**Kick-off: geared stepper motor for a fusion fluxer**

A maker of laboratory fusion fluxers needs a geared stepper motor, for new machines and as a spare. It rocks the crucible heater to mix the melt, tips it to pour and brings it back. We are a motor maker with our own lines and tooling, and plan 20,000 a year. It is a middle-priced product: cost matters, but a failed pour costs the user more.

**Output**
- 1.0 N·m rated at up to 60 rpm, 1.2 N·m peak; endless rotation both ways.
- Withstands 2.2 N·m at standstill and 15 N sideways on the shaft.
- The heater weighs 1.5 kg, hangs in the host's own bearings and may be 30 mm out of balance.
- One full step turns the output 0.5° at most; backlash is 1.5° at most.
- With the power off, the user can turn it by hand.

**Fit**
- Host plate: M3 screws on a 31 mm square, and a 19 mm opening centred 8 mm off the middle of that square. Only the shaft may stand out more than 3.5 mm.
- Shaft: 6 mm for an H7 hub, ending 20 mm from the mounting face, with a flat 5.5 mm across over at least the outer 10 mm.
- Body: 42 mm square, at most 80 mm behind the mounting face, 500 g at most. The side away from the shaft's offset is open for the lead.
- Motor and gearhead part at the NEMA 17 face (31 mm square, 22 x 2 mm pilot), which our test fixtures take.

**Supply and surroundings**
- Two-phase 24 V chopper, 2 A per phase at most, possibly on all day.
- Six leads, with centre taps, reach a keyed six-way socket of 5 mm pitch 120 mm away, past warm parts.
- 40 °C cabinet with flux dust. No lubrication in service.

# The design

**What the heater asks**

A 1.5 kg heater 30 mm out of balance needs 1.5 × 9.81 × 0.03 = 0.44 N·m, and about 0.05 N·m more to speed up. The 1.0 N·m rating therefore has a factor of two in hand for stiff bearings and spilt flux. The gears are sized by the 2.2 N·m standstill load.

**Why it needs gears, and why they sit off centre**

A direct drive would be simplest. A 42 mm stepper with a 27 mm stack should pull about 0.32 N·m when running. Its end bells take 21 mm, so the 80 mm limit allows a 59 mm stack, which gives 0.32 × 59 / 27 = 0.70 N·m. That is too little, and its 1.8° step is too coarse.

A ratio of 5:1 gives 0.36° steps. With 22% lost in teeth and bushes it gives 0.32 × 5 × 0.78 = 1.25 N·m, and 60 rpm at the output is 300 rpm at the rotor. A 10:1 ratio would need 600 rpm, where the winding's inductance chokes the current on 24 V.

The host's opening lies 8 mm off centre. A planetary gearhead is coaxial and would need another pair of gears to get there. A worm would turn the 48 mm motor across a 42 mm bay. One spur pair on 8 mm centres would need a pinion of 2.7 mm pitch diameter, loaded with 0.32 / 0.00133 = 241 N.

Two spur stages fit: 14 to 28 teeth, then 14 to 35, all of module 0.5. Their centres are 10.5 and 12.25 mm apart, and the idler stands beside the line between motor and output, which closes the triangle on 8 mm. Spur gears also let the output be turned by hand.

**A motor with 0.075 mm of air**

The motor is a hybrid stepper: eight wound poles of six teeth round a 50-tooth rotor. Two rotor cores, each 12 mm long, sandwich a 3 mm N42SH magnet. That makes a 27 mm stack; with 26 mm the output would pull only 1.17 N·m at 60 rpm, 2.5% short of the peak. Torque depends on the air gap, so I set it at 0.075 mm. Register, bearing fits, run-out and shaft bending take 0.047 mm, which leaves 0.028 mm.

That gap decides how the motor is made. The stator stack registers in both die-cast bells; its bore has to be honed, which isn't in the model yet. The rotor teeth are ground after pressing, between the shaft's own centres. Both cores come from one die: the flat in their bore lies a quarter tooth off, so turning one core over sets the half tooth between them. Sheets of 0.5 mm electrical steel interlock in a progressive die, which pays at two million sheets a year.

Each coil has 38 turns of 0.475 mm wire in two halves, so a centre tap can be led out. Forty turns would ask 4% more voltage at speed than they do on a 26 mm stack. With 38 it is 38 × 27 / (40 × 26) = 0.99 of that, so 24 V still drives them. At 1.77 A and 1.14 Ω per phase, both phases take 2 × 1.77² × 1.14 = 7.1 W when cold. Moulded PA6-GF30 insulators line the slots. Their 0.88 mm walls take room from the copper. The rear insulator also carries the terminal board.

**A pinion that overhangs its bearing**

The first mesh lies 10.75 mm beyond the front bearing's centre. At pull-out it carries 0.32 / 0.0035 / cos 20° = 97 N, and a shaft that tilts would load one end of the teeth. So the front bearing is a 688 with an 8 mm bore, which reaches 0.8 mm into the pilot, close behind the pinion. A 5 mm shaft would bend (8/5)⁴ = 6.6 times as much. The rear bearing is a 625, preloaded with about 8 N by a wave washer on a selected shim.

The shaft is stainless 303, because a magnetic one would short-circuit the magnet. It is too soft for teeth, so the pinion is a separate piece of case-hardened 16MnCr5 with a shank in the shaft's nose. Its flanks bear an estimated 1240 MPa at pull-out and 1480 MPa at standstill, of about 1500 allowed.

**Gear shafts between metal and plastic**

At standstill the last mesh carries 2.2 / 0.00875 = 251 N, so the wheels and the idler shaft are also 16MnCr5, hobbed and case-hardened. The wheels' bores are kept out of the case-hardening. They are pressed onto a ground land, which centres them, and a harder knurl, which drives them.

The output shaft is hardened stainless 420. Taken as a 5.5 mm round at its flat, it sees 16 × 2200 / (π × 5.5³) = 67 MPa.

The gear shafts turn slowly, so they run in oil-filled sintered bushes, which take less room than ball bearings. The most heavily loaded of them bear an estimated 10 MPa at peak torque.

The rear bushes sit in a die-cast aluminium plate centred on the motor's pilot, and the front ones in the gear case. Two 2.5 mm pins align the two. Their holes are cut in the same holding as the bush seats.

**A case screwed on from the side**

The motor's threads and the host's screws lie on the same 31 mm square, so no screw can pass straight through from the front. The case is a barrel with four ribs between two 4.5 mm flanges. That leaves 16 mm at each corner, enough to bring in an M3 x 10 low-head screw from the side. A 2 mm key then reaches it through the thread of the front insert.

Die-cast aluminium would lead heat away better. I choose PBT-GF30 for its low mass; a mould with four slides forms the pockets. Unlike nylon it doesn't swell in damp air, so the bush seats keep their place. Brass sleeves in the rear flange carry the screws' preload, under which warm plastic would creep.

**Getting six leads out**

The coil ends and the leads meet on a curved board on the rear insulator. The leads leave through a nylon grommet whose slot is 0.2 mm narrower than they are, so a tug doesn't reach the solder. Outside they run in a glass braid, for the warm parts, to a bought keyed plug. The driver feeds whole windings, and the taps stay open.

**Assembly and service**

The stator is wound, the board staked and the leads soldered. Cores and magnet go on the shaft and the cores' teeth are ground, then bearings and pinion follow. Shim, washer, stator and rotor go into the rear bell, and four M3 x 38 screws close the motor. Only then is the magnet magnetised, so the rotor goes in without being pulled against the bore.

The plate goes on the pilot, both gear shafts stand in it, the teeth are greased, and the case slides over the pins. In service the gearhead comes off with four screws; the motor stays closed.

**Check against the brief**

- Rated 1.0 N·m up to 60 rpm: met by estimate, about 1.21 N·m at full speed; to be tested.
- Peak 1.2 N·m: not shown yet; the estimate is 1.25 N·m at middle speeds. At 60 rpm a 26 mm stack would give 1.17 N·m and miss it; the 27 mm stack gives 1.17 × 27 / 26 = 1.21 N·m. That is only 1% over, on estimated losses, so the pull-out at 60 rpm has to be measured; at the slowest stepping the peak is to be tested. A hot magnet also loses about 0.12% of its flux per °C, which has to be worked out before release. If the peak falls short, the stack must grow into the 7 mm still free, but by 4 mm at most, as each adds about 10 g, and the winding must be matched to 24 V again. The heater needs about 0.5 N·m.
- 2.2 N·m at standstill: the output shaft's flat sees only 67 MPa in torsion; teeth, bushes and their seats in the plastic case are to be tested. The motor pinion's 1480 of about 1500 MPa is too close for an estimate: work it out in full, and widen the teeth if it fails.
- 15 N sideways: met. At the tip it bends the shaft with 15 × 22 × 32 / (π × 6³) = 16 MPa and loads the front bush with 33 N, or 0.7 MPa.
- Endless rotation: met, there is no stop.
- Step: met, 0.36°.
- Backlash: about 1° estimated with bush play; to be tested.
- Turning by hand: no self-locking stage; the effort is to be tested.
- Host plate: met. The 18 mm boss stands 3 mm out.
- Shaft: met. It is 6 mm, ends at 20 mm, and the flat is at full depth from 11.25 mm behind the tip.
- Body: met, 42 mm square and 73 mm long. The grommet stands 2 mm out on the open side.
- Mass: about 450 g estimated, under 500 g; to be weighed.
- NEMA 17 face: met, four M3 threads on a 31 mm square and a 21.97 x 2 mm pilot.
- Supply: met, 1.77 A per phase on 24 V.
- Heat: the plastic case leads little away, so the copper may reach 120 °C in the 40 °C cabinet. Wire for 155 °C and a magnet for 150 °C allow that, but the leads, good for 125 °C, have little in hand; to be tested. Hot copper takes 7.1 × 1.39 = 9.9 W, so the rise must be worked out with that, and better leads chosen if it is too high.
- Lead: met, about 140 mm of sleeve before the plug, with six leads and taps.
- Dust: there is no shaft seal, only close bushes and bearing shields; to be tested, and the boss needs a seal if dust gets in.
- Lubrication: greased for life; wear to be tested.
- 20,000 a year: met by the stamping, casting, moulding and turning chosen.
- Cost: not costed. Grinding the rotor and the gear seats is the price of the small air gap and the hard gears.

The thinnest margins are the peak torque at 60 rpm, even with the 27 mm stack, the 0.028 mm left in the air gap and the flanks of the overhung pinion.

design.py (build123d, millimetres) builds the pieces and their assembly, and ends with product, the parts list, where each made piece names the folder of its shop programs. Its other words: bodies: what moves as one, the first standing still; joins: how the copies of a body hold; joints: a tree, each at 0 in the pose drawn; flexible: thin and springy; couples: gears, screws, belts and cables; cables: drawn only; order: each copy with the way it comes from, and how far; show: about six seconds of the product at work; set: formed after fitting; part_of: the larger machine; in_place: wound, tied or threaded where it sits; yearly: how many are made in a year; spec: the ratings, loads, sizes and flows of such a product; drives: what moves each axis; tools: tool points with their payload. Part 1 of 2:

FILE: design.py
"""Geared stepper motor: a 42 mm two-phase hybrid stepper with a 5:1 offset spur gearhead."""
from math import acos, atan2, cos, degrees, pi, radians, sin, sqrt, tan

from build123d import *


# Frame. Pieces are built along z; z runs from the rear face to the output, and the lead leaves toward -x.
FRAME = 42
CORNER_D, CORNER_BLEND = 52.3, 2
HOLE_PITCH = 31  # NEMA 17 face: four M3 on a 31 square round a pilot of 22 x 2
PILOT_D, PILOT_H = 22, 2
SCREW_D, SCREW_PITCH = 3, 0.5
LEAD_IN = 0.3
RUNNING_PLAY = 0.03
PRESS_GRIP = 0.02
KNURL_PITCH, KNURL_RISE, KNURL_L = 0.5, 0.08, 2.5  # a knurl's blank has the size of its bore, and the crests stand KNURL_RISE over it

# End bells
BELL_L, LIP_H, REGISTER_D = 10.5, 2, 50
BELL_DRAFT, CORE_DRAFT, CAST_RADIUS = 1, 2, 0.6
RECESS_R, RECESS_H, CORNER_CHAMFER = 3.8, 3, 0.5
COIL_ROOM, COIL_ROOM_Z = 19.3, 4.2  # apothem and floor of the eight-sided room for the coil ends
WELL_D, BELL_FLOOR = 32.6, 2.5
REAR_WELL_D = 34.4  # the rear well also takes the soldered and clipped coil ends that stand out of the board
HUB_D, HUB_Z, REAR_HOLE_D, FRONT_HOLE_D = 20.4, 9, 7, 13
FRONT_SEAT_Z = 1.2 - PILOT_H  # the front bearing reaches into the pilot, close behind the pinion
TIE_HOLE_D, TIE_SCREW_L = 3.2, 38  # 3.5 of thread holds in the front bell, and 2.5 stays free before the cap screws
NOTCH_W, NOTCH_Z = 10.4, 2.8

# Stator: eight poles of six teeth
SHEET, STATOR_SHEETS = 0.5, 54  # the die gauges the strip and stacks to length, within half a sheet
STACK_L = SHEET * STATOR_SHEETS
STATOR_D = REGISTER_D - RUNNING_PLAY
# Of the air gap, the register takes 0.015, seat and bearing 0.023, run-out 0.005 and the shaft's bow at stall 0.004; 0.028 is left
BORE_D, AIR_GAP = 22, 0.075
POLES, POLE_TEETH, POLE_W = 8, 6, 3.5
YOKE, SHOE, SLOT_MOUTH = 18.4, 12.1, 1.2  # slot bottom and back of the pole shoes, from the axis
GROOVE_D, GROOVE_SINK = 0.86, 0.05  # round groove between two teeth, which are as narrow as the sheet can be punched
INTERLOCK_D, INTERLOCK_H, INTERLOCK_GRIP = 1.6, 0.25, 0.02  # half-sheared pegs that hold the stacks
STATOR_LOCK = (18.4, 11.8)
HALF_POLE = 180 / POLES

# Insulators, coils and terminal board
LINER, LINER_PLAY, LINER_DRAFT, LINER_L = 0.88, 0.02, 0.5, 13.4
LINER_LEAN = LINER_L * tan(radians(LINER_DRAFT))
LINER_INSET = LINER_PLAY + LINER + LINER_LEAN
LINER_MOUTH, CHEEK_D = 1.6, 23.6
END_PLATE, RIM, RIM_H = 0.9, YOKE - LINER_PLAY, 4.8
POST_D, POST_R, POST_H = 1.4, 18.4, 6
STAKE_D, STAKE_H = 2.4, 0.3  # heads of the posts that hold the board; flat, to clear the cast floor of the bell
# A coil is two halves of 19 turns, wound one after the other with a single wire through a 1 mm needle
COIL_TURNS, WIRE_D, NEEDLE_LANE = 38, 0.475, 1.1
COIL_T, COIL_IN, COIL_OUT = 3.3, 13.1, YOKE - LINER_INSET
LINK_RADII, COIL_SIDE = (16.6, 14.2), 11
BOARD_T, BOARD_BORE, BOARD_SPAN, POST_HOLE_D = 0.8, 23, 156, 1.5
PAD_R, PAD_L = 15.7, 3  # solder pads of the leads
COIL_PAD_R, COIL_PAD_ANGLES, COIL_PAD_HOLE = 15.4, (35, 45, 55), 1.2
PHASE_AMPS, PHASE_OHMS = 1.77, 1.14

# Rotor: two cores of 50 teeth, half a tooth apart, and the magnet between them
ROTOR_TEETH, CORE_SHEETS, ROTOR_LOCK_R = 50, 24, 7.5
ROTOR_D = BORE_D - 2 * AIR_GAP
CORE_L = SHEET * CORE_SHEETS
CORE_BORE, CORE_GRIP = 8, 0.05  # the punched bore holds +-0.03 and the ground seat +-0.005, so the loosest core is still 0.015 tight
CORE_FLAT, ROTOR_COLLAR_D = 3.3, 10  # the flat that clocks the cores, from the axis
MAGNET_D, MAGNET_BORE, MAGNET_L = 21, 8.2, STACK_L - 2 * CORE_L
BEARING_D, BEARING_W, BEARING_GRIP = 16, 5, 0.006
REAR_BORE, REAR_SPLIT, REAR_BALLS = 5, (8.5, 9), (10.3, 2.8)  # 625-ZZ; the balls' circle and size
FRONT_BORE, FRONT_SPLIT, FRONT_BALLS = 8, (10.6, 11.1), (12, 2.4)  # 688-ZZ
ROTOR_NOSE_D, ROTOR_NOSE_CHAMFER = 7.9, 0.6
CENTRE_HOLE_D = 1.6
WAVE_D, WAVE_BORE, WAVE_T, WAVE_ROOM, WAVE_PRELOAD = 15.6, 12, 0.15, 0.8, 0.4  # 8 N on the bearings
# Stack, seats and bearings vary the washer's room by -0.35 to +0.6; the shim is picked from 0.15 to 1.1 so that WAVE_ROOM holds within 0.1
SHIM_D, SHIM_BORE, SHIM_T = 15.85, 10, 0.5  # DIN 988, d12 outside
MOTOR_L = 2 * BELL_L + STACK_L
BEARING_Z = BELL_FLOOR + SHIM_T + WAVE_ROOM
FRONT_BEARING_Z = MOTOR_L - FRONT_SEAT_Z - BEARING_W
SHAFT_REAR = BEARING_Z - 0.4

# Gear case; from here z counts from the motor's face
CASE_L, FLANGE_T = 25, 4.5
BARREL_D, RIB_W, RIB_FILLET, MOULD_DRAFT = 37.6, 10.5, 0.8, 0.6
OFFSET, BOSS_D, BOSS_H, BOSS_HOLE_D = 8, 18, 3, 7
INSERT_D, INSERT_L = 4, 4
CAP_SCREW_L, LOCK_WASHER_BORE, LOCK_WASHER_D, LOCK_WASHER_T = 10, 3.1, 5.6, 1  # DIN 7984 on DIN 7980, 3 high together
CAP_SEAT_Z = FLANGE_T + LOCK_WASHER_T
LIMITER_D, CLEAR_HOLE_D = 4.8, 3.4  # the limiters' holes are reamed H7
CASE_BORE, CASE_FLOOR, LOBE_W, LOBE_R = 34.7, 2.5, 7, 19.2
PLATE_SEAT_D, PLATE_RIM = 36.2, 3
CORING_AT, CORING_D = (10.5, 18.2), 2.2
OUTPUT_BOSS_D, IDLER_BOSS_D = 15, 12

# Gears: 14:28 and 14:35. At the motor's pull-out torque the first mesh carries 97 N, 10.8 beyond the front bearing:
# the pinion tilts 0.5 mrad, and its flanks bear 1240 MPa (1480 at stall) of the 1500 that they endure.
MODULE, PRESSURE_ANGLE, SHIFT, BACKLASH = 0.5, 20, 0.4, 0.02
PINION_TEETH, IDLER_TEETH, OUTPUT_TEETH = 14, 28, 35
PINION_W, IDLER_W, OUTPUT_W = 5, 4.5, 6.5
SHANK_D, SHANK_L, SOCKET_L = 4.5, 5, 5.5  # the pinion's shank, and its socket in the rotor shaft
IDLER_BORE, OUTPUT_BORE = 5, 6.2
FIRST_CENTRES = MODULE * (PINION_TEETH + IDLER_TEETH) / 2
SECOND_CENTRES = MODULE * (PINION_TEETH + OUTPUT_TEETH) / 2
IDLER_X = (FIRST_CENTRES**2 - SECOND_CENTRES**2 + OFFSET**2) / (2 * OFFSET)
IDLER_AT = (IDLER_X, -sqrt(FIRST_CENTRES**2 - IDLER_X**2))
OUTPUT_AT = (OFFSET, 0)
RATIO = IDLER_TEETH * OUTPUT_TEETH / PINION_TEETH**2

# Bearing plate, bushes and shafts
PLATE_H, PLATE_CROWN_D, PLATE_HOLE_D, PLATE_PLAY, PLATE_RECESS, CROWN_DRAFT = 5.3, 31, 8.8, 0.3, 2.3, 10
SEAT_RELIEF_D, SEAT_CHAMFER = 6.4, 0.2
DOWEL_AT, DOWEL_D, DOWEL_L, DOWEL_T, DOWEL_IN_BELL = (0, 13), 2, 6, 0.4, 2  # ISO 8752 spring pin
# Two ISO 2338 m6 pins locate the case on the plate. Their holes are reamed with the bush seats, so each pair of bushes is in line within 0.03
CASE_PIN_D, CASE_PIN_L, CASE_PIN_PLAY, CASE_PIN_R, CASE_PIN_ANGLES = 2.5, 10, 0.01, 14.1, (62, 225)
PIN_BOSS_D, PIN_BOSS_Z, PIN_CORE_D, PIN_SLOT_W = 5.5, PLATE_H + 0.3, 2.1, 1.6
# Oil-filled sintered bushes, r7 outside, which bear 10 MPa at most. Those in the plate close to H7 on the press mandrel, and their journals give the play;
# those in the plastic case keep their E7 bore, RUNNING_PLAY over an h6 shaft, and their seats are cut CASE_SEAT_UNDER small
JOURNAL_D, BUSH_D, BUSH_L, COLLAR_D, COLLAR_T = 3, 5, 3, 7, 1
IDLER_JOURNAL_D, IDLER_BUSH_D, IDLER_BUSH_L, IDLER_THRUST_D = 4, 8, 4, 6
MAIN_BUSH_D, MAIN_BUSH_L, BOSS_LIP, BUSH_PROUD = 10, 8, 1, 0.5
BUSH_OVER, CASE_SEAT_UNDER = 0.025, 0.04
WASHER_D, WASHER_T, END_FLOAT = 12, 0.3, 0.2  # float at each end of a gear shaft
OUTPUT_D, OUTPUT_L, FLAT_L, FLAT_ACROSS, FLAT_ANGLE, FLAT_RUNOUT, TIP_CHAMFER = 6, 20, 12, 5.5, 135, 0.75, 0.5  # shaft end 6 h6, for H7 hubs
OUTPUT_BODY_D = 7
SHOULDER_Z = PLATE_H + COLLAR_T + END_FLOAT
FRONT_BUSH_Z = CASE_L + BOSS_H - BOSS_LIP - MAIN_BUSH_L
CASE_BOSS_Z = FRONT_BUSH_Z + BUSH_PROUD
OUTPUT_GEAR_Z = FRONT_BUSH_Z - END_FLOAT - WASHER_T - OUTPUT_W
IDLER_WHEEL_Z = SHOULDER_Z + LEAD_IN
PINION_Z = IDLER_WHEEL_Z - 2 * END_FLOAT
JOURNAL_L = BUSH_L + COLLAR_T - END_FLOAT
IDLER_JOURNAL_L = IDLER_BUSH_L - END_FLOAT / 2

# Lead and plug; the sleeve's course is given on the floor's axes
LEAD_D, LEAD_PITCH, LEAD_TWIST = 1.2, 1.4, 150
LEAD_COLOURS = ("black", "yellow", "green", "red", "white", "blue")  # A, tap, A', B, tap, B'
LEAD_Z = BELL_L - RIM_H - BOARD_T - LEAD_D / 2
GROMMET_WALL, GROMMET_FLANGE, GROMMET_EAR, LEAD_PINCH = 1.95, 0.65, 0.8, 0.2
NOSE_L, NOSE_W, NOSE_TOP = 2, 10.3, 8.2
SLEEVE_D, SLEEVE_T, STRANDS, STRAND_H = 7, 0.5, 16, 0.15
SLEEVE_COURSE = [(5.2, -FRAME / 2 - NOSE_L, FRAME / 2), (3, -31, 19.5), (0, -38.5, 16.5), (-1, -46.5, 13), (1, -54.5, 10), (6, -63, 7), (13, -70, 5),
                 (22, -74.5, 4), (31, -72, 5.5), (38, -67, 8.5), (45, -61, 11.5), (52.5, -56.5, 13.5), (61, -54, 14.7), (70, -54, 15)]
PLUG_AT, PLUG_YAW, PLUG_DIP, PLUG_ROLL = (91.5, -53.5, 12.3), 10, 9.5, 8
PIN_PITCH, PLUG_BARREL_D, PLUG_REAR_L, SHROUD, SHROUD_L, SHROUD_T = 5, 4.7, 10, (17, 11.6), 10, 0.9
WINDOW = (3.6, 5.5)
PIN_D, CRIMP_D, CRIMP_Z, PLUG_KEY = 2.1, 3, 2, 1.2
FLARE_L, FLARE, ROOT_FLARE_L, ROOT_FLARE = 12, (20, 13), 6, (11.5, 9.5)
SLEEVE_GAP, SLEEVE_SPLIT = 0.5, [(-2.5, -7), (2, 1.5), (-6.5, 1.5)]
ROOT_CUT_AT, ROOT_CUT_WAY = (6.5, -23, 22), (6, 6, 5)  # the slanted end at the motor, where the leads show

UP = (Align.CENTER, Align.CENTER, Align.MIN)
DOWN = (Align.CENTER, Align.CENTER, Align.MAX)


def polar(radius, angle):
    return radius * cos(radians(angle)), radius * sin(radians(angle))


def corner_holes():
    return GridLocations(HOLE_PITCH, HOLE_PITCH, 2, 2)


def beside_corners(at):
    """A place and its seven mirror images."""
    return [(sx * x, sy * y) for x, y in (at, at[::-1]) for sx in (1, -1) for sy in (1, -1)]


def frame_outline(corner_d=CORNER_D, blend=CORNER_BLEND):
    """The 42 square with its corners on a circle."""
    with BuildSketch() as outline:
        Rectangle(FRAME, FRAME)
        Circle(corner_d / 2, mode=Mode.INTERSECT)
        if blend:
            fillet(outline.vertices(), blend)
    return outline.sketch


def octagon(apothem, corner=0):
    with BuildSketch() as outline:
        RegularPolygon(apothem, POLES, major_radius=False, rotation=HALF_POLE)
        if corner:
            fillet(outline.vertices(), corner)
    return outline.sketch


def half_section(points):
    """A face of (radius, z) points, to be revolved about z."""
    with BuildSketch(Plane.XZ) as section:
        Polygon(*points, align=None)
    return section.sketch


def ring_section(bore, outside, length, edge=LEAD_IN):
    """A ring with all four edges broken."""
    r, R = bore / 2, outside / 2
    return half_section([(r + edge, 0), (R - edge, 0), (R, edge), (R, length - edge), (R - edge, length), (r + edge, length), (r, length - edge), (r, edge)])


# End bells: z = 0 is the outer face, and the stator sits on z = BELL_L


def bell_shell(well_d=WELL_D):
    """What both bells share: the drafted box, the corner lips, the room for the coils and the bearing hub."""
    with BuildPart() as room:
        extrude(Plane.XY.offset(BELL_L) * octagon(COIL_ROOM, 2), amount=COIL_ROOM_Z - BELL_L, taper=CORE_DRAFT)
        fillet(room.edges().group_by(Axis.Z)[0], CAST_RADIUS)
    with BuildPart() as shell:
        extrude(Plane.XY.offset(BELL_L) * frame_outline(), amount=-BELL_L, taper=BELL_DRAFT)
        with BuildSketch(Plane.XY.offset(BELL_L)):
            add(frame_outline())
            Circle(REGISTER_D / 2, mode=Mode.SUBTRACT)
        extrude(amount=LIP_H)
        with Locations((0, 0, BELL_L + LIP_H)):
            Cone(REGISTER_D / 2, REGISTER_D / 2 + LEAD_IN, LEAD_IN, align=DOWN, mode=Mode.SUBTRACT)
        add(room.part, mode=Mode.SUBTRACT)
        lean = tan(radians(CORE_DRAFT))
        with BuildSketch(Plane.XZ) as well:
            Polygon((HUB_D / 2 + (HUB_Z - BELL_FLOOR) * lean, BELL_FLOOR), (well_d / 2 - (HUB_Z - BELL_FLOOR) * lean, BELL_FLOOR), (well_d / 2, HUB_Z), (HUB_D / 2, HUB_Z), align=None)
            fillet(well.vertices().group_by(Axis.Y)[0], 1)
        with Locations((0, 0, HUB_Z)):
            Cylinder(HUB_D / 2 + 1, HUB_Z - BELL_FLOOR, align=DOWN)
        revolve(well.sketch, Axis.Z, mode=Mode.SUBTRACT)
    return shell.part


def bearing_seat(floor, hole):
    """The H7 seat of a bearing, open to the stator, and the hole under it, which at the front clears the inner ring."""
    r = BEARING_D / 2
    return half_section([(0, -PILOT_H), (hole / 2, -PILOT_H), (hole / 2, floor), (r, floor), (r, HUB_Z - LEAD_IN), (r + LEAD_IN, HUB_Z), (0, HUB_Z)])


def notch_outline(play=0, bottom=NOTCH_Z):
    """The lead notch of the rear bell, seen from the side."""
    half, lean = NOTCH_W / 2 - play, (BELL_L - bottom) * tan(radians(CORE_DRAFT))
    with BuildSketch() as outline:
        Polygon((-half, bottom), (half, bottom), (half + lean, BELL_L), (-half - lean, BELL_L), align=None)
        fillet(outline.vertices().group_by(Axis.Y)[0], 0.8)
    return outline.sketch


def lead_notch():
    with BuildPart() as notch:
        extrude(Plane.YZ.offset(-FRAME / 2) * notch_outline(), amount=FRAME / 2 - PAD_R + 1)
    return notch.part


def make_rear_bell():
    with BuildPart() as bell:
        add(bell_shell(REAR_WELL_D))
        revolve(bearing_seat(BELL_FLOOR, REAR_HOLE_D), Axis.Z, mode=Mode.SUBTRACT)
        with BuildSketch(Plane.XY.offset(RECESS_H)):  # corner recesses for the heads of the tie screws
            with GridLocations(FRAME + 2 * RECESS_R, FRAME + 2 * RECESS_R, 2, 2):
                side = FRAME - HOLE_PITCH + 4 * RECESS_R
                RectangleRounded(side, side, RECESS_R)
        extrude(amount=-RECESS_H, taper=-CORE_DRAFT, mode=Mode.SUBTRACT)
        add(lead_notch(), mode=Mode.SUBTRACT)
        with corner_holes():
            Cylinder(TIE_HOLE_D / 2, BELL_L, align=UP, mode=Mode.SUBTRACT)
    return bell.part


def make_front_bell():
    with BuildPart() as bell:
        add(bell_shell())
        r = (PILOT_D - RUNNING_PLAY) / 2
        revolve(half_section([(0, -PILOT_H), (r - LEAD_IN, -PILOT_H), (r, LEAD_IN - PILOT_H), (r, 0), (0, 0)]), Axis.Z)
        revolve(bearing_seat(FRONT_SEAT_Z, FRONT_HOLE_D), Axis.Z, mode=Mode.SUBTRACT)
        edge = CORNER_D / 2 - CORNER_CHAMFER  # the corners are chamfered as the face is turned
        revolve(half_section([(edge, 0), (edge + 1, 0), (edge + 1, 1)]), Axis.Z, mode=Mode.SUBTRACT)
        with corner_holes():  # M3 right through: tie screws from behind, cap screws from the front
            Cylinder(SCREW_D / 2, BELL_L, align=UP, mode=Mode.SUBTRACT)
        with Locations(DOWEL_AT):
            Cylinder(DOWEL_D / 2, BELL_FLOOR, align=UP, mode=Mode.SUBTRACT)
    return bell.part


def make_grommet():
    """Slips sideways over the row of leads; notch and stator keep its jaws shut on them. z = 0 is the bell's side, and y runs along the motor."""
    wall = GROMMET_WALL
    with BuildPart() as grommet:
        extrude(notch_outline(0.05), amount=-wall)
        with BuildSketch(Plane.XY.offset(-wall)):
            with Locations((0, BELL_L)):
                RectangleRounded(NOTCH_W + 2 * GROMMET_EAR, BELL_L - COIL_ROOM_Z - CAST_RADIUS, 0.4, align=(Align.CENTER, Align.MAX))
            add(notch_outline(0.05))
        extrude(amount=-GROMMET_FLANGE)
        with BuildSketch():
            with Locations((0, NOTCH_Z)):
                RectangleRounded(NOSE_W, NOSE_TOP - NOTCH_Z, 1, align=(Align.CENTER, Align.MIN))
        extrude(amount=NOSE_L, taper=CORE_DRAFT)
        with BuildSketch(Plane.XY.offset(-wall)) as slot:
            last = -(LEAD_PITCH * (len(LEAD_COLOURS) - 1) + LEAD_PINCH) / 2
            with Locations(((last + NOTCH_W) / 2, LEAD_Z)):
                SlotCenterToCenter(NOTCH_W - last, LEAD_D - LEAD_PINCH)
        extrude(slot.sketch, amount=wall + NOSE_L, taper=-1, mode=Mode.SUBTRACT)
        extrude(slot.sketch, amount=-GROMMET_FLANGE, mode=Mode.SUBTRACT)
    return grommet.part


# Stator


def slot_points(inset=0):
    """Corners of the winding slot that lies along +x, moved in from the iron by inset."""
    c, s = cos(radians(HALF_POLE)), sin(radians(HALF_POLE))
    bottom, side, shoe = YOKE - inset, POLE_W / 2 + inset, SHOE + inset
    outer = (bottom * c + side * s, bottom * s - side * c)
    inner = (shoe, (shoe * s - side) / c)
    return [(bottom / c, 0), outer, inner, (inner[0], -inner[1]), (outer[0], -outer[1])]


def stator_grooves():
    return [polar(BORE_D / 2 + GROOVE_SINK, pole * 2 * HALF_POLE + (k - (POLE_TEETH - 2) / 2) * 360 / ROTOR_TEETH) for pole in range(POLES) for k in range(POLE_TEETH - 1)]


def rotor_grooves():
    """A quarter of a tooth off the flat, so that a core that is turned over stands half a tooth from the other."""
    return [polar(ROTOR_D / 2 - GROOVE_SINK, (k + 0.25) * 360 / ROTOR_TEETH) for k in range(ROTOR_TEETH)]


STATOR_LOCKS = beside_corners(STATOR_LOCK)
ROTOR_LOCKS = [polar(ROTOR_LOCK_R, 45 + 90 * k) for k in range(4)]


def stator_outline():
    with BuildSketch() as outline:
        add(frame_outline(STATOR_D, 0))
        Circle(BORE_D / 2, mode=Mode.SUBTRACT)
        with PolarLocations(0, POLES, HALF_POLE):
            Polygon(*slot_points(), align=None, mode=Mode.SUBTRACT)
            Rectangle(SHOE + 1, SLOT_MOUTH, align=(Align.MIN, Align.CENTER), mode=Mode.SUBTRACT)
        with Locations(*stator_grooves()):
            Circle(GROOVE_D / 2, mode=Mode.SUBTRACT)
        with corner_holes():
            Circle(TIE_HOLE_D / 2, mode=Mode.SUBTRACT)
    return outline.sketch


def rotor_outline():
    with BuildSketch() as bore:
        Circle(CORE_BORE / 2)
        with Locations((CORE_FLAT, 0)):
            Rectangle(CORE_BORE, CORE_BORE, align=(Align.MIN, Align.CENTER), mode=Mode.SUBTRACT)
    with BuildSketch() as outline:
        Circle(ROTOR_D / 2)
        add(bore.sketch, mode=Mode.SUBTRACT)
        with Locations(*rotor_grooves()):
            Circle(GROOVE_D / 2, mode=Mode.SUBTRACT)
    return outline.sketch


def lamination(outline, locks, last):
    """One sheet of a stack. Its pegs sit tight in the pits of the next; the last sheet has holes instead."""
    with BuildPart() as sheet:
        extrude(outline, amount=SHEET)
        with Locations(*locks):
            Cylinder((INTERLOCK_D - INTERLOCK_GRIP) / 2, SHEET if last else INTERLOCK_H, align=UP, mode=Mode.SUBTRACT)
            if not last:
                with Locations((0, 0, SHEET)):
                    Cylinder(INTERLOCK_D / 2, INTERLOCK_H, align=UP)
    return sheet.part


def make_stator_lamination():
    return lamination(stator_outline(), STATOR_LOCKS, False)


def make_stator_end_lamination():
    return lamination(stator_outline(), STATOR_LOCKS, True)


def make_rotor_lamination():
    return lamination(rotor_outline(), ROTOR_LOCKS, False)


def make_rotor_end_lamination():
    return lamination(rotor_outline(), ROTOR_LOCKS, True)


def slot_face(inset, z):
    with BuildSketch(Plane.XY.offset(z)) as face:
        Polygon(*slot_points(inset), align=None)
    return face.sketch


def slot_window():
    """The room inside one liner. It narrows toward the middle of the stack as the outside does, so the wall is even."""
    with BuildPart() as window:
        loft([slot_face(LINER_INSET - LINER_LEAN * (1 + END_PLATE / LINER_L), END_PLATE), slot_face(LINER_INSET, -LINER_L)], ruled=True)
    return window.part


def insulator_shell():
    """Lines half the length of each slot and carries the coil ends; z = 0 lies on the stack."""
    inside = LINER_INSET - LINER_LEAN * (1 + END_PLATE / LINER_L)
    with BuildPart() as liner:
        loft([slot_face(LINER_PLAY, 0), slot_face(LINER_PLAY + LINER_LEAN, -LINER_L)], ruled=True)
    with BuildPart() as window:
        add(slot_window())
        with BuildSketch(Plane.XY.offset(END_PLATE)):
            Rectangle(SHOE + 2, LINER_MOUTH, align=(Align.MIN, Align.CENTER))
        extrude(amount=-END_PLATE - LINER_L, taper=-LINER_DRAFT)
    with BuildPart() as insulator:
        with BuildSketch():
            add(octagon(RIM))
            Circle(CHEEK_D / 2, mode=Mode.SUBTRACT)
        extrude(amount=END_PLATE)
        with PolarLocations(0, POLES, HALF_POLE):
            add(liner.part)
            add(window.part, mode=Mode.SUBTRACT)
        with BuildSketch(Plane.XY.offset(END_PLATE)):  # the rim outside the coils, and a cheek inside each
            add(octagon(RIM))
            add(octagon(YOKE - inside), mode=Mode.SUBTRACT)
            with BuildSketch(mode=Mode.PRIVATE) as cheeks:
                add(octagon(COIL_IN - LINER_PLAY))
                RegularPolygon(SHOE + inside, POLES, major_radius=False, mode=Mode.INTERSECT)
                Circle(CHEEK_D / 2, mode=Mode.SUBTRACT)
                with PolarLocations(0, POLES, HALF_POLE):
                    Rectangle(SHOE + 2, LINER_MOUTH, align=(Align.MIN, Align.CENTER), mode=Mode.SUBTRACT)
            add(cheeks.sketch)
        extrude(amount=RIM_H - END_PLATE)
    return insulator.part


BOARD_HOLES = [polar(POST_R, k * HALF_POLE) for k in (-3, -1, 1, 3)]


def insulator_with_posts(staked):
    """Four posts guide the wires, and four carry the board; their ends are melted down into heads."""
    with BuildPart() as insulator:
        add(insulator_shell())
        with BuildSketch(Plane.XY.offset(RIM_H)):  # each post stands on a rib that runs down the corner of its slot
            with PolarLocations(POST_R, POLES, HALF_POLE):
                Circle(POST_D / 2)
                Rectangle(POST_D / 2, POST_D, align=(Align.MIN, Align.CENTER))
        extrude(amount=-RIM_H - LINER_L, taper=-LINER_DRAFT)
        with Locations((0, 0, RIM_H)), Locations(*[(-x, y) for x, y in BOARD_HOLES]):
            Cylinder(POST_D / 2, POST_H - RIM_H, align=UP)
        chamfer(insulator.edges().group_by(Axis.Z)[-1], 0.2)
        with Locations((0, 0, RIM_H)), Locations(*BOARD_HOLES):
            Cylinder(POST_D / 2, BOARD_T, align=UP)
        with Locations((0, 0, RIM_H + BOARD_T)), Locations(*BOARD_HOLES):
            d = STAKE_D if staked else POST_D
            Cylinder(d / 2, STAKE_H * (STAKE_D / d) ** 2, align=UP)
    return insulator.part


def make_rear_insulator():
    return insulator_with_posts(staked=True)


def make_front_insulator():
    return insulator_shell()


def make_coil():
    """The coil of the pole on +x, about the middle of the stack. It has fewer layers toward the bore, which keeps the needle's lane open down the slot."""
    wide, long = POLE_W + 2 * LINER_INSET, STACK_L + 2 * END_PLATE
    slope, lane = tan(radians(HALF_POLE)), NEEDLE_LANE / 2 / cos(radians(HALF_POLE))
    full = (wide / 2 + COIL_T + lane) / slope
    with BuildPart() as coil:
        with BuildSketch(Plane.YZ.offset(full)) as turn:
            RectangleRounded(wide + 2 * COIL_T, long + 2 * COIL_T, COIL_T + 0.5)
        extrude(turn.sketch, amount=COIL_OUT - full)
        thin = COIL_T - (full - COIL_IN) * slope
        with BuildSketch(Plane.YZ.offset(COIL_IN)) as first:
            RectangleRounded(wide + 2 * thin, long + 2 * thin, thin + 0.5)
        loft([first.sketch, turn.sketch], ruled=True)
        fillet(coil.edges().group_by(Axis.X)[-1], 0.6)
        Box(2 * YOKE, wide, long, mode=Mode.SUBTRACT)
    return coil.part


LEAD_PADS = [(PAD_R, (k - (len(LEAD_COLOURS) - 1) / 2) * LEAD_PITCH) for k in range(len(LEAD_COLOURS))]
COIL_PADS = [polar(COIL_PAD_R, a) for a in (*(-a for a in COIL_PAD_ANGLES), *COIL_PAD_ANGLES[::-1])]


def board_outline():
    with BuildSketch() as outline:
        add(octagon(YOKE - 0.2))
        with Locations(*BOARD_HOLES):
            Circle(POST_D / 2 + 1)
        Circle(BOARD_BORE / 2, mode=Mode.SUBTRACT)
        Polygon((0, 0), polar(FRAME, -BOARD_SPAN / 2), (FRAME, 0), polar(FRAME, BOARD_SPAN / 2), align=None, mode=Mode.INTERSECT)
        fillet(outline.vertices(), 1)
        with Locations(*BOARD_HOLES):
            Circle(POST_HOLE_D / 2, mode=Mode.SUBTRACT)
    return outline.sketch


def make_terminal_board():
    with BuildPart() as board:
        extrude(board_outline(), amount=BOARD_T)
        with Locations(*COIL_PADS):
            Cylinder(COIL_PAD_HOLE / 2, BOARD_T, align=UP, mode=Mode.SUBTRACT)
    return board.part


# Rotor


def centre_hole():
    return half_section([(0, 0), (CENTRE_HOLE_D / 2, 0), (0, CENTRE_HOLE_D / 2 / tan(radians(30)))])


def make_rotor_shaft():
    """The cores go on from the rear, along the flat and up to the collar; each bearing stops on a shoulder; the pinion plugs into the nose."""
    rear, front, core = (REAR_BORE + BEARING_GRIP) / 2, (FRONT_BORE + BEARING_GRIP) / 2, (CORE_BORE + CORE_GRIP) / 2
    collar, nose, socket = ROTOR_COLLAR_D / 2, ROTOR_NOSE_D / 2, SHANK_D / 2
    shoulder, stop, tip = BEARING_Z + BEARING_W, BELL_L + STACK_L, MOTOR_L + PINION_Z
    journal_end, floor = FRONT_BEARING_Z + BEARING_W, tip - SOCKET_L
    with BuildPart() as shaft:
        revolve(half_section([(0, SHAFT_REAR), (rear - LEAD_IN, SHAFT_REAR), (rear, SHAFT_REAR + LEAD_IN), (rear, shoulder), (core - LEAD_IN, shoulder),
                              (core, shoulder + LEAD_IN), (core, stop), (collar, stop), (collar, FRONT_BEARING_Z), (front, FRONT_BEARING_Z), (front, journal_end),
                              (nose, journal_end + LEAD_IN), (nose, tip - ROTOR_NOSE_CHAMFER), (nose - ROTOR_NOSE_CHAMFER, tip), (0, tip)]), Axis.Z)
        revolve(Pos(0, 0, SHAFT_REAR) * centre_hole(), Axis.Z, mode=Mode.SUBTRACT)
        revolve(half_section([(0, tip), (socket + LEAD_IN, tip), (socket, tip - LEAD_IN / tan(radians(30))), (socket, floor), (socket - 0.1, floor),  # its mouth is the second centre
                              (socket - 0.1, floor - 0.5), (0, floor - 0.5 - (socket - 0.1) * tan(radians(20)))]), Axis.Z, mode=Mode.SUBTRACT)
        with Locations((CORE_FLAT + CORE_GRIP / 2, 0, stop)):
            Box(CORE_BORE, CORE_BORE, stop - shoulder, align=(Align.MIN, Align.CENTER, Align.MAX), mode=Mode.SUBTRACT)
    return shaft.part


def ring(bore, outside, length, edge=0.1):
    with BuildPart() as part:
        revolve(ring_section(bore, outside, length, edge), Axis.Z)
    return part.part


def make_magnet():
    return ring(MAGNET_BORE, MAGNET_D, MAGNET_L)


def inner_ring(bore, split, balls):
    with BuildPart() as inner:
        revolve(ring_section(bore, split[0], BEARING_W, 0.2), Axis.Z)
        with Locations((0, 0, BEARING_W / 2)):
            Torus(balls[0] / 2, balls[1] / 2 + 0.03, mode=Mode.SUBTRACT)
    return inner.part


def outer_ring(split, balls):
    """With its shields and the row of balls."""
    with BuildPart() as outer:
        revolve(ring_section(split[1], BEARING_D, BEARING_W, 0.2), Axis.Z)
        with Locations((0, 0, BEARING_W / 2)):
            Torus(balls[0] / 2, balls[1] / 2)
    return outer.part


def make_bearing_inner_ring():
    return inner_ring(REAR_BORE, REAR_SPLIT, REAR_BALLS)


def make_bearing_outer_ring():
    return outer_ring(REAR_SPLIT, REAR_BALLS)


def make_front_bearing_inner_ring():
    return inner_ring(FRONT_BORE, FRONT_SPLIT, FRONT_BALLS)


def make_front_bearing_outer_ring():
    return outer_ring(FRONT_SPLIT, FRONT_BALLS)


def flat_ring(bore, outside, thickness):
    with BuildPart() as washer:
        Cylinder(outside / 2, thickness, align=UP)
        Hole(bore / 2 + 0.05)
    return washer.part


def make_shim():
    return flat_ring(SHIM_BORE, SHIM_D, SHIM_T)


def make_wave_washer():
    """Three waves, at their free height: shim and bearing squeeze them."""
    height = WAVE_ROOM + WAVE_PRELOAD - WAVE_T
    with BuildPart() as washer:
        with BuildLine(mode=Mode.PRIVATE) as rims:
            for d in (WAVE_BORE, WAVE_D):
                Spline(*[(*polar(d / 2, a), height * (1 - cos(radians(3 * a))) / 2) for a in range(0, 360, 15)], periodic=True)
        add(Solid.extrude(Face.make_surface_from_curves(*rims.edges()), (0, 0, WAVE_T)))
    return washer.part


# Gears and their shafts


def tip_diameter(teeth, shift):
    return MODULE * (teeth + 2 + 2 * shift)


def gear_outline(teeth, shift):
    """Involute teeth, the first on +x."""
    alpha, pitch = radians(PRESSURE_ANGLE), MODULE * teeth / 2
    base, tip = pitch * cos(alpha), tip_diameter(teeth, shift) / 2
    root = tip - 2.25 * MODULE
    thickness = MODULE * (pi / 2 + 2 * shift * tan(alpha)) - BACKLASH

    def half_angle(r):
        a = acos(min(base / r, 1))
        return degrees(thickness / (2 * pitch) + tan(alpha) - alpha - tan(a) + a)

    radii = [base + (tip - base) * (k / 4) ** 1.5 for k in range(5)]
    foot = half_angle(base) + degrees(0.15 * MODULE / root)
    with BuildSketch() as outline:
        with BuildLine():
            for k in range(teeth):
                at = k * 360 / teeth
                for side in (-1, 1):
                    Line(polar(root, at + side * foot), polar(base, at + side * half_angle(base)))
                    Spline(*[polar(r, at + side * half_angle(r)) for r in radii])
                RadiusArc(polar(tip, at - half_angle(tip)), polar(tip, at + half_angle(tip)), -tip)
                RadiusArc(polar(root, at + foot), polar(root, at + 360 / teeth - foot), -root)
        make_face()
    return outline.sketch


def spur_gear(teeth, shift, bore, width):
    with BuildPart() as gear:
        extrude(gear_outline(teeth, shift), amount=width)
        r = bore / 2
        revolve(half_section([(0, 0), (r + LEAD_IN, 0), (r, LEAD_IN), (r, width - LEAD_IN), (r + LEAD_IN, width), (0, width)]), Axis.Z, mode=Mode.SUBTRACT)
    return gear.part


def knurled_seat(bore, entry, shoulder):
    """A hardened seat, from where its softer mate comes on: a ground land centres the mate, and the knurl at the shoulder then cuts into it."""
    land, crest, step = (bore + PRESS_GRIP) / 2, (bore + KNURL_RISE) / 2, shoulder + (KNURL_L if entry > shoulder else -KNURL_L)
    return [(land, entry), (land, step), (crest, step), (crest, shoulder)]


def make_motor_pinion():
    """In one with its shank; z = 0 lies on the nose of the rotor shaft."""
    with BuildPart() as pinion:
        extrude(gear_outline(PINION_TEETH, SHIFT), amount=PINION_W)
        revolve(half_section([(0, -SHANK_L), (SHANK_D / 2 - LEAD_IN, -SHANK_L), *knurled_seat(SHANK_D, LEAD_IN - SHANK_L, 0), (0, 0)]), Axis.Z)
    return pinion.part


def make_idler_wheel():
    return spur_gear(IDLER_TEETH, -SHIFT, IDLER_BORE, IDLER_W)


def make_output_gear():
    return spur_gear(OUTPUT_TEETH, -SHIFT, OUTPUT_BORE, OUTPUT_W)


def rear_journal():
    """The end of a gear shaft that runs in the bearing plate."""
    r, end = (JOURNAL_D - RUNNING_PLAY) / 2, SHOULDER_Z - JOURNAL_L
    return [(0, end), (r - LEAD_IN, end), (r, end + LEAD_IN), (r, SHOULDER_Z)]


def make_idler_shaft():
    """The second pinion is cut on this shaft and ends short of the thrust face; the idler wheel is pressed on behind it."""
    journal, thrust = IDLER_JOURNAL_D / 2, IDLER_THRUST_D / 2
    start, end = IDLER_WHEEL_Z + IDLER_W, CASE_BOSS_Z - END_FLOAT
    tip = end + IDLER_JOURNAL_L
    with BuildPart() as shaft:
        revolve(half_section([*rear_journal(), (IDLER_BORE / 2 - LEAD_IN, SHOULDER_Z), *knurled_seat(IDLER_BORE, IDLER_WHEEL_Z, start), (thrust, start), (thrust, end),
                              (journal, end), (journal, tip - LEAD_IN), (journal - LEAD_IN, tip), (0, tip)]), Axis.Z)
        extrude(Plane.XY.offset(start) * gear_outline(PINION_TEETH, SHIFT), amount=end - start - LEAD_IN)
    return shaft.part


def make_output_shaft():
    body, r = OUTPUT_BODY_D / 2, OUTPUT_D / 2
    front, tip = OUTPUT_GEAR_Z + OUTPUT_W, CASE_L + OUTPUT_L
    with BuildPart() as shaft:
        revolve(half_section([*rear_journal(), (body - LEAD_IN, SHOULDER_Z), (body, SHOULDER_Z + LEAD_IN), (body, OUTPUT_GEAR_Z),
                              *knurled_seat(OUTPUT_BORE, front - TIP_CHAMFER, OUTPUT_GEAR_Z)[::-1], (r, front), (r, tip - TIP_CHAMFER), (r - TIP_CHAMFER, tip), (0, tip)]), Axis.Z)
        revolve(Pos(0, 0, tip) * Rot(180, 0, 0) * centre_hole(), Axis.Z, mode=Mode.SUBTRACT)
        with BuildSketch(Plane.XZ):  # the flat runs out in a radius
            with Locations((FLAT_ACROSS - r, tip - FLAT_L)):
                RectangleRounded(OUTPUT_D, 2 * FLAT_L, FLAT_RUNOUT, align=Align.MIN)
        extrude(amount=OUTPUT_D, both=True, mode=Mode.SUBTRACT)
    return shaft.part


def make_journal_bush():
    """z = 0 is the collar's thrust face."""
    r, R, end, edge = JOURNAL_D / 2, (BUSH_D + BUSH_OVER) / 2, COLLAR_T + BUSH_L, 0.2
    with BuildPart() as bush:
        revolve(half_section([(r + edge, 0), (COLLAR_D / 2, 0), (COLLAR_D / 2, COLLAR_T), (R, COLLAR_T), (R, end - edge), (R - edge, end),
                              (r + edge, end), (r, end - edge), (r, edge)]), Axis.Z)
    return bush.part


def make_idler_bush():
    return ring(IDLER_JOURNAL_D + RUNNING_PLAY, IDLER_BUSH_D + BUSH_OVER, IDLER_BUSH_L, LEAD_IN)


def make_output_bush():
    return ring(OUTPUT_D + RUNNING_PLAY, MAIN_BUSH_D + BUSH_OVER, MAIN_BUSH_L, LEAD_IN)


def make_thrust_washer():
    return flat_ring(OUTPUT_D, WASHER_D, WASHER_T)


# Gear case and bearing plate

CASE_PINS = [polar(CASE_PIN_R, angle) for angle in CASE_PIN_ANGLES]
PLATE_BORES = [(IDLER_AT, BUSH_D), (OUTPUT_AT, BUSH_D), *[(at, CASE_PIN_D - PRESS_GRIP) for at in CASE_PINS]]
CASE_BORES = [(OUTPUT_AT, MAIN_BUSH_D - CASE_SEAT_UNDER, CASE_BOSS_Z, FRONT_BUSH_Z + MAIN_BUSH_L),
              (IDLER_AT, IDLER_BUSH_D - CASE_SEAT_UNDER, CASE_BOSS_Z, CASE_BOSS_Z + IDLER_BUSH_L),
              *[(at, CASE_PIN_D + CASE_PIN_PLAY, PIN_BOSS_Z, CASE_PIN_L + 1) for at in CASE_PINS]]


def make_bearing_plate():
    """Centres the gearhead on the motor's pilot and carries the rear ends of both gear shafts."""
    with BuildPart() as plate:
        with BuildSketch():
            Circle((PLATE_SEAT_D - PLATE_PLAY) / 2)
        extrude(amount=PLATE_RIM, taper=BELL_DRAFT)
        with BuildSketch(Plane.XY.offset(PLATE_RIM)):
            Circle(PLATE_CROWN_D / 2)
        extrude(amount=PLATE_H - PLATE_RIM, taper=CROWN_DRAFT)
        fillet([e for e in plate.edges().filter_by(GeomType.CIRCLE) if abs(e.radius - PLATE_CROWN_D / 2) < 1e-3], CAST_RADIUS)
        with BuildSketch(Plane.XY.offset(PLATE_RIM)):  # pads round the pins of the case
            with Locations(*CASE_PINS):
                Circle(PIN_BOSS_D / 2)
        extrude(amount=PLATE_H - PLATE_RIM, taper=CROWN_DRAFT)
        r = PILOT_D / 2
        revolve(half_section([(0, 0), (r + LEAD_IN, 0), (r, LEAD_IN), (r, PLATE_RECESS), (PLATE_HOLE_D / 2, PLATE_RECESS), (PLATE_HOLE_D / 2, PLATE_H), (0, PLATE_H)]), Axis.Z, mode=Mode.SUBTRACT)
        with Locations(IDLER_AT, OUTPUT_AT):
            Cylinder(SEAT_RELIEF_D / 2, PLATE_RECESS, align=UP, mode=Mode.SUBTRACT)
        for at, d in PLATE_BORES:
            with Locations((*at, PLATE_H)):
                Cylinder(d / 2, PLATE_H, align=DOWN, mode=Mode.SUBTRACT)
                Cone(d / 2, d / 2 + SEAT_CHAMFER, SEAT_CHAMFER, align=DOWN, mode=Mode.SUBTRACT)
        with Locations(DOWEL_AT):
            Cylinder(DOWEL_D / 2, PLATE_H, align=UP, mode=Mode.SUBTRACT)
    return plate.part


def make_spring_pin():
    """ISO 8752, sprung into both holes: it keeps the plate from rocking when the load reverses."""
    r, bore = (DOWEL_D + 2 * PRESS_GRIP) / 2, DOWEL_D / 2 - DOWEL_T
    with BuildPart() as pin:
        revolve(half_section([(bore, 0), (r - 0.2, 0), (r, 0.5), (r, DOWEL_L - 0.5), (r - 0.2, DOWEL_L), (bore, DOWEL_L)]), Axis.Z)
        Box(r, 0.2, DOWEL_L, align=(Align.MIN, Align.CENTER, Align.MIN), mode=Mode.SUBTRACT)
    return pin.part


def make_case_pin():
    """ISO 2338."""
    with BuildPart() as pin:
        Cylinder(CASE_PIN_D / 2, CASE_PIN_L, align=UP)
        chamfer(pin.edges().filter_by(GeomType.CIRCLE), CASE_PIN_D / 10)
    return pin.part


def corner_pocket():
    """The room between two ribs and the flanges, on the diagonal that is +x here; a slide forms it."""
    screw, lean = HOLE_PITCH / sqrt(2), tan(radians(MOULD_DRAFT))
    with BuildPart() as pocket:
        with BuildSketch() as plan:
            with Locations(Rot(0, 0, -45) * Pos(RIB_W / 2, RIB_W / 2)):
                Rectangle(FRAME / 2, FRAME / 2, align=Align.MIN)
            Circle(BARREL_D / 2, mode=Mode.SUBTRACT)
            fillet(plan.vertices().sort_by(Axis.X)[:2], RIB_FILLET)
        extrude(amount=CASE_L)
        with BuildSketch(Plane.XZ):
            Polygon((0, FLANGE_T + screw * lean), (2 * screw, FLANGE_T - screw * lean), (2 * screw, CASE_L - FLANGE_T + screw * lean), (0, CASE_L - FLANGE_T - screw * lean), align=None)
        extrude(amount=FRAME, both=True, mode=Mode.INTERSECT)
    return pocket.part


def case_hollow():
    """The hollow of the gear case, cored out into the four ribs."""
    depth = CASE_L - CASE_FLOOR
    lean = depth * tan(radians(MOULD_DRAFT))
    with BuildPart() as room:
        Cone(CASE_BORE / 2, CASE_BORE / 2 - lean, depth, align=UP)
        for turn in (0, 90):
            with BuildSketch():
                RectangleRounded(2 * LOBE_R, LOBE_W, 1, rotation=turn)
            extrude(amount=depth, taper=MOULD_DRAFT)
        with Locations(IDLER_AT):  # room for the idler wheel
            r = tip_diameter(IDLER_TEETH, -SHIFT) / 2 + 0.5
            Cone(r, r - lean, depth, align=UP)
    return room.part


def case_room():
    """The hollow, with the seat of the bearing plate."""
    with BuildPart() as room:
        add(case_hollow())
        revolve(half_section([(0, 0), (PLATE_SEAT_D / 2 + LEAD_IN, 0), (PLATE_SEAT_D / 2, LEAD_IN), (PLATE_SEAT_D / 2, PLATE_RIM), (0, PLATE_RIM)]), Axis.Z)
        with Locations(*beside_corners(CORING_AT)):  # the rear flange is cored from its hidden side
            Cone(CORING_D / 2, CORING_D / 2 - 0.1, FLANGE_T - 1.8, align=UP)
    return room.part


def pin_cores():
    """The cored holes of the pins are slit toward the hollow, so that a web ties each slender core to the main one."""
    with BuildPart() as cores:
        for at, angle in zip(CASE_PINS, CASE_PIN_ANGLES):
            with BuildSketch(Plane.XY.offset(PIN_BOSS_Z)):
                with Locations(Pos(at) * Rot(0, 0, angle)):
                    Circle(PIN_CORE_D / 2)
                    Rectangle(PIN_BOSS_D / 2 + 0.5, PIN_SLOT_W, align=(Align.MAX, Align.CENTER))
            extrude(amount=CASE_L - CASE_FLOOR - PIN_BOSS_Z, taper=MOULD_DRAFT)
    return cores.part


def make_gear_case():
    floor = CASE_L - CASE_FLOOR
    pocket = corner_pocket()
    with BuildPart() as case:
        extrude(frame_outline(), amount=CASE_L)
        chamfer(case.edges().group_by(Axis.Z)[-1], LEAD_IN)
        with PolarLocations(0, 4, 45):
            add(pocket, mode=Mode.SUBTRACT)
        with Locations((*OUTPUT_AT, CASE_L)):
            Cone(BOSS_D / 2, BOSS_D / 2 - BOSS_H * tan(radians(MOULD_DRAFT)), BOSS_H, align=UP)
        chamfer(case.edges().group_by(Axis.Z)[-1], LEAD_IN)
        add(case_room(), mode=Mode.SUBTRACT)
        for at, d in ((OUTPUT_AT, OUTPUT_BOSS_D), (IDLER_AT, IDLER_BOSS_D)):  # the bosses of the two bushes run into each other
            with Locations((*at, floor)):
                Cone(d / 2 - (floor - CASE_BOSS_Z) * tan(radians(CORE_DRAFT)), d / 2, floor - CASE_BOSS_Z, align=DOWN)
        with BuildSketch(Plane.XY.offset(PIN_BOSS_Z)):  # bosses for the pins, along the wall and cored out
            for at, angle in zip(CASE_PINS, CASE_PIN_ANGLES):
                with Locations(Pos(at) * Rot(0, 0, angle)):
                    Circle(PIN_BOSS_D / 2)
                    Rectangle(CASE_BORE / 2 - CASE_PIN_R + 0.5, PIN_BOSS_D, align=(Align.MIN, Align.CENTER))
        extrude(amount=floor - PIN_BOSS_Z, taper=-MOULD_DRAFT)
        add(pin_cores(), mode=Mode.SUBTRACT)
        for at, d, start, end in CASE_BORES:
            with Locations((*at, start)):
                Cylinder(d / 2, end - start, align=UP, mode=Mode.SUBTRACT)
                Cone(d / 2 + LEAD_IN, d / 2, LEAD_IN, align=UP, mode=Mode.SUBTRACT)
        with Locations((*OUTPUT_AT, CASE_L + BOSS_H)):
            Cylinder(BOSS_HOLE_D / 2, BOSS_H, align=DOWN, mode=Mode.SUBTRACT)
        with corner_holes():  # a 2 mm key reaches the cap screws through the threads of the inserts
            Cylinder(LIMITER_D / 2, FLANGE_T + 1, align=UP, mode=Mode.SUBTRACT)
            with Locations((0, 0, CASE_L)):
                Cylinder(INSERT_D / 2, FLANGE_T + 1, align=DOWN, mode=Mode.SUBTRACT)
    return case.part


# Screws and inserts


def screw_shank(length):
    r = SCREW_D / 2
    return [(0, -length), (r - 0.36, -length), (r, 0.36 - length), (r, 0)]


def make_tie_screw():
    """JIS B 1111 pan head, M3."""
    head_r, head_h = 2.75, 2
    with BuildPart() as screw:
        revolve(half_section([*screw_shank(TIE_SCREW_L), (head_r, 0), (head_r, head_h), (0, head_h)]), Axis.Z)
        fillet(screw.edges().group_by(Axis.Z)[-1], 1.2)
        with BuildSketch(Plane.XY.offset(head_h)):
            with PolarLocations(0, 2, 0, 180):
                Rectangle(3, 0.7)
        extrude(amount=-1.4, mode=Mode.SUBTRACT)
    return screw.part


def make_cap_screw():
    """DIN 7984 M3."""
    head_r, head_h, key = 2.75, 2, 2
    with BuildPart() as screw:
        revolve(half_section([*screw_shank(CAP_SCREW_L), (head_r, 0), (head_r, head_h - 0.3), (head_r - 0.25, head_h), (0, head_h)]), Axis.Z)
        with BuildSketch(Plane.XY.offset(head_h)):
            RegularPolygon(key / 2, 6, major_radius=False)
        extrude(amount=-1.5, mode=Mode.SUBTRACT)
    return screw.part


def make_lock_washer():
    """DIN 7980, pressed flat."""
    with BuildPart() as washer:
        Cylinder(LOCK_WASHER_D / 2, LOCK_WASHER_T, align=UP)
        Hole(LOCK_WASHER_BORE / 2)
        Box(LOCK_WASHER_D, 0.3, LOCK_WASHER_T, align=(Align.MIN, Align.CENTER, Align.MIN), mode=Mode.SUBTRACT)
    return washer.part


def make_limiter():
    """Sleeve in the rear flange: it bears the cap screw's preload, under which warm plastic would creep."""
    # Drawn at the size of its blank; the crests of its knurl sink a further KNURL_RISE into the plastic
    return ring(CLEAR_HOLE_D, LIMITER_D + PRESS_GRIP, FLANGE_T)


def make_insert():
    with BuildPart() as insert:
        Cylinder(INSERT_D / 2, INSERT_L, align=DOWN)
        Hole(SCREW_D / 2)
    return insert.part


# Lead and plug

PLUG = Pos(PLUG_AT) * Rot(0, 0, PLUG_YAW) * Rot(0, 90 + PLUG_DIP, 0) * Rot(0, 0, -PLUG_ROLL)
PIN_PLACES = [(x * PIN_PITCH, y * PIN_PITCH / 2) for x, y in ((0, 1), (-1, 1), (-1, -1), (0, -1), (1, -1), (1, 1))]


def sleeve_path():
    plug = Plane(PLUG)
    with BuildLine() as line:
        Spline(*SLEEVE_COURSE, *[plug.origin - plug.z_dir * back for back in (FLARE_L, FLARE_L / 2, SLEEVE_GAP)], tangents=((0, -1, 0), plug.z_dir))
    return line.edge()


def across(path, run):
    """The plane square to the path after that run along it; its x points down."""
    way = path.tangent_at(run / path.length)
    return Plane(path.position_at(run / path.length), x_dir=way.cross(way.cross(Vector(0, 0, 1))), z_dir=way)

def make_sleeve():
    """Braided glass sleeve, as it lies: it opens out at both ends, is cut on a slant at the motor, and parts on one side where the leads fan out."""
    path = sleeve_path()
    length = path.length

    def section(run, inset, ripple):
        root, end = max(0, 1 - run / ROOT_FLARE_L) ** 2, max(0, 1 - (length - run) / FLARE_L) ** 1.5
        high, wide = [(SLEEVE_D + (a - SLEEVE_D) * root + (b - SLEEVE_D) * end) / 2 - inset for a, b in zip(ROOT_FLARE, FLARE)]
        plane, turns = across(path, run), [(180 * k / STRANDS, ripple * (k % 2)) for k in range(2 * STRANDS)]
        points = [plane.from_local_coords((polar(high - dip, angle)[0], polar(wide - dip, angle)[1])) for angle, dip in turns]
        return Wire([Edge.make_spline(points, periodic=True, parameters=list(range(2 * STRANDS + 1)))])

    stretches = ((0, ROOT_FLARE_L, 3), (ROOT_FLARE_L, length - FLARE_L, 30), (length - FLARE_L, length, 3))
    with BuildPart() as sleeve:
        skins = [Shell.make_loft([section(start + (end - start) * k / count, *side) for k in range(count + 1)]).face()
                 for start, end, count in stretches for side in ((0, STRAND_H), (SLEEVE_T, 0))]
        ends = [Face(section(run, 0, STRAND_H), [section(run, SLEEVE_T, 0)]) for run in (0, length)]
        add(Solid(Shell(skins + ends)).fix())
        with BuildSketch(Plane(PLUG * Rot(90, 0, 0))):
            Polygon(*SLEEVE_SPLIT, align=None)
        extrude(amount=FLARE[1], mode=Mode.SUBTRACT)
        with Locations(Plane(ROOT_CUT_AT, z_dir=ROOT_CUT_WAY)):
            Box(FLARE[0], FLARE[0], FLARE[0], align=UP, mode=Mode.SUBTRACT)
    return sleeve.part


def make_plug_housing():
    """Six-way pin housing; the leads come in at z = 0."""
    floor = PLUG_REAR_L + SHROUD_T
    with BuildPart() as housing:
        with BuildSketch():
            with Locations(*PIN_PLACES):
                Circle(PLUG_BARREL_D / 2)
            Rectangle(2 * PIN_PITCH + 1.5, PIN_PITCH + 1.5)
            Rectangle(PIN_PITCH + 0.6, PIN_PITCH + PLUG_BARREL_D + 0.2)
        extrude(amount=PLUG_REAR_L)
        with BuildSketch(Plane.XY.offset(PLUG_REAR_L)):
            RectangleRounded(*SHROUD, 1)
        extrude(amount=SHROUD_L)
        with BuildSketch(Plane.XY.offset(floor)):
            RectangleRounded(*(side - 2 * SHROUD_T for side in SHROUD), 0.4)
        extrude(amount=SHROUD_L, mode=Mode.SUBTRACT)
        with Locations((0, 0, floor)):  # windows for the latch of the host's socket
            Box(WINDOW[0], SHROUD[1], WINDOW[1], align=UP, mode=Mode.SUBTRACT)
        with Locations((SHROUD[0] / 2 - SHROUD_T, 0, floor)):  # key: the socket goes in one way only
            Box(PLUG_KEY, PLUG_KEY, SHROUD_L - SHROUD_T, align=(Align.MAX, Align.CENTER, Align.MIN))
        with Locations(*PIN_PLACES):
            Cylinder(CRIMP_D / 2, PLUG_REAR_L - SHROUD_T, align=UP, mode=Mode.SUBTRACT)
            Cylinder(PIN_D / 2, floor, align=UP, mode=Mode.SUBTRACT)
    return housing.part


def make_plug_pin():
    r, neck, floor, tip = PIN_D / 2, PLUG_REAR_L - SHROUD_T, PLUG_REAR_L + SHROUD_T, PLUG_REAR_L + SHROUD_L - 1
    with BuildPart() as pin:
        revolve(half_section([(0, CRIMP_Z + 3), (LEAD_D / 2, CRIMP_Z + 3), (LEAD_D / 2, CRIMP_Z), (CRIMP_D / 2 - 0.1, CRIMP_Z), (CRIMP_D / 2 - 0.1, neck), (r, neck),
                              (r, floor), (r + LEAD_IN, floor), (r, floor + 1.5), (r, tip - 1), (r - 0.6, tip), (0, tip)]), Axis.Z)
    return pin.part


# Places

MOTOR = Pos(0, 0, FRAME / 2) * Plane.YZ.location
HEAD = MOTOR * Pos(0, 0, MOTOR_L)
OVER = Rot(0, 180, 0)
BOARD = MOTOR * Pos(0, 0, BELL_L - RIM_H) * OVER
CORNERS = [place.position for place in corner_holes()]
FIRST_LINE = degrees(atan2(IDLER_AT[1], IDLER_AT[0]))
SECOND_LINE = degrees(atan2(-IDLER_AT[1], OFFSET - IDLER_AT[0]))
CORE_PLACES = [MOTOR * Pos(0, 0, BELL_L), MOTOR * Pos(0, 0, BELL_L + STACK_L) * Rot(180, 0, 0)]  # both end sheets face the magnet

if __name__ == "__main__":
    stator_sheet, rotor_sheet, rotor_end = make_stator_lamination(), make_rotor_lamination(), make_rotor_end_lamination()
    coil, case_pin, bush, limiter, lock_washer = make_coil(), make_case_pin(), make_journal_bush(), make_limiter(), make_lock_washer()
    tie_screw, cap_screw, insert, pin = make_tie_screw(), make_cap_screw(), make_insert(), make_plug_pin()
    assembly = Compound(children=[
        MOTOR * make_rear_bell(),  # Rear bell-1
        HEAD * OVER * make_front_bell(),  # Front bell-1
        *[MOTOR * Pos(0, 0, BELL_L + k * SHEET) * stator_sheet for k in range(STATOR_SHEETS - 1)],  # Stator lamination
        MOTOR * Pos(0, 0, BELL_L + STACK_L - SHEET) * make_stator_end_lamination(),  # Stator end lamination-1
        MOTOR * Pos(0, 0, BELL_L) * OVER * make_rear_insulator(),  # Rear insulator-1
        MOTOR * Pos(0, 0, BELL_L + STACK_L) * make_front_insulator(),  # Front insulator-1
        *[MOTOR * Pos(0, 0, MOTOR_L / 2) * Rot(0, 0, k * 2 * HALF_POLE) * coil for k in range(POLES)],  # Coil
        BOARD * make_terminal_board(),  # Terminal board-1
        MOTOR * Plane((-FRAME / 2, 0, 0), x_dir=(0, -1, 0), z_dir=(-1, 0, 0)).location * make_grommet(),  # Grommet-1
        *[MOTOR * Pos(at) * Pos(0, 0, RECESS_H) * OVER * tie_screw for at in CORNERS],  # Tie screw
        MOTOR * make_rotor_shaft(),  # Rotor shaft-1
        *[core * Pos(0, 0, k * SHEET) * rotor_sheet for core in CORE_PLACES for k in range(CORE_SHEETS - 1)],  # Rotor lamination
        *[core * Pos(0, 0, CORE_L - SHEET) * rotor_end for core in CORE_PLACES],  # Rotor end lamination
        MOTOR * Pos(0, 0, BELL_L + CORE_L) * make_magnet(),  # Magnet-1
        MOTOR * Pos(0, 0, BEARING_Z) * make_bearing_inner_ring(),  # Bearing inner ring-1
        MOTOR * Pos(0, 0, BEARING_Z) * make_bearing_outer_ring(),  # Bearing outer ring-1
        MOTOR * Pos(0, 0, FRONT_BEARING_Z) * make_front_bearing_inner_ring(),  # Front bearing inner ring-1
        MOTOR * Pos(0, 0, FRONT_BEARING_Z) * make_front_bearing_outer_ring(),  # Front bearing outer ring-1
        MOTOR * Pos(0, 0, BELL_FLOOR) * make_shim(),  # Shim-1
        MOTOR * Pos(0, 0, BELL_FLOOR + SHIM_T - WAVE_PRELOAD / 2) * make_wave_washer(),  # Wave washer-1
        HEAD * Pos(0, 0, PINION_Z) * Rot(0, 0, FIRST_LINE) * make_motor_pinion(),  # Motor pinion-1
        HEAD * make_bearing_plate(),  # Bearing plate-1
        HEAD * Pos(*DOWEL_AT, -DOWEL_IN_BELL) * make_spring_pin(),  # Spring pin-1
        *[HEAD * Pos(*at, PLATE_H + COLLAR_T) * OVER * bush for at in (IDLER_AT, OUTPUT_AT)],  # Journal bush
        *[HEAD * Pos(*at, LEAD_IN) * case_pin for at in CASE_PINS],  # Case pin
        HEAD * Pos(*IDLER_AT, CASE_BOSS_Z) * make_idler_bush(),  # Idler bush-1
        HEAD * Pos(IDLER_AT) * Rot(0, 0, SECOND_LINE) * make_idler_shaft(),  # Idler shaft-1
        HEAD * Pos(*IDLER_AT, IDLER_WHEEL_Z) * Rot(0, 0, FIRST_LINE + 180 + 180 / IDLER_TEETH) * make_idler_wheel(),  # Idler wheel-1
        HEAD * Pos(OUTPUT_AT) * Rot(0, 0, FLAT_ANGLE) * make_output_shaft(),  # Output shaft-1
        HEAD * Pos(*OUTPUT_AT, OUTPUT_GEAR_Z) * Rot(0, 0, SECOND_LINE + 180 + 180 / OUTPUT_TEETH) * make_output_gear(),  # Output gear-1
        HEAD * Pos(*OUTPUT_AT, OUTPUT_GEAR_Z + OUTPUT_W) * make_thrust_washer(),  # Thrust washer-1
        HEAD * Pos(*OUTPUT_AT, FRONT_BUSH_Z) * make_output_bush(),  # Output bush-1
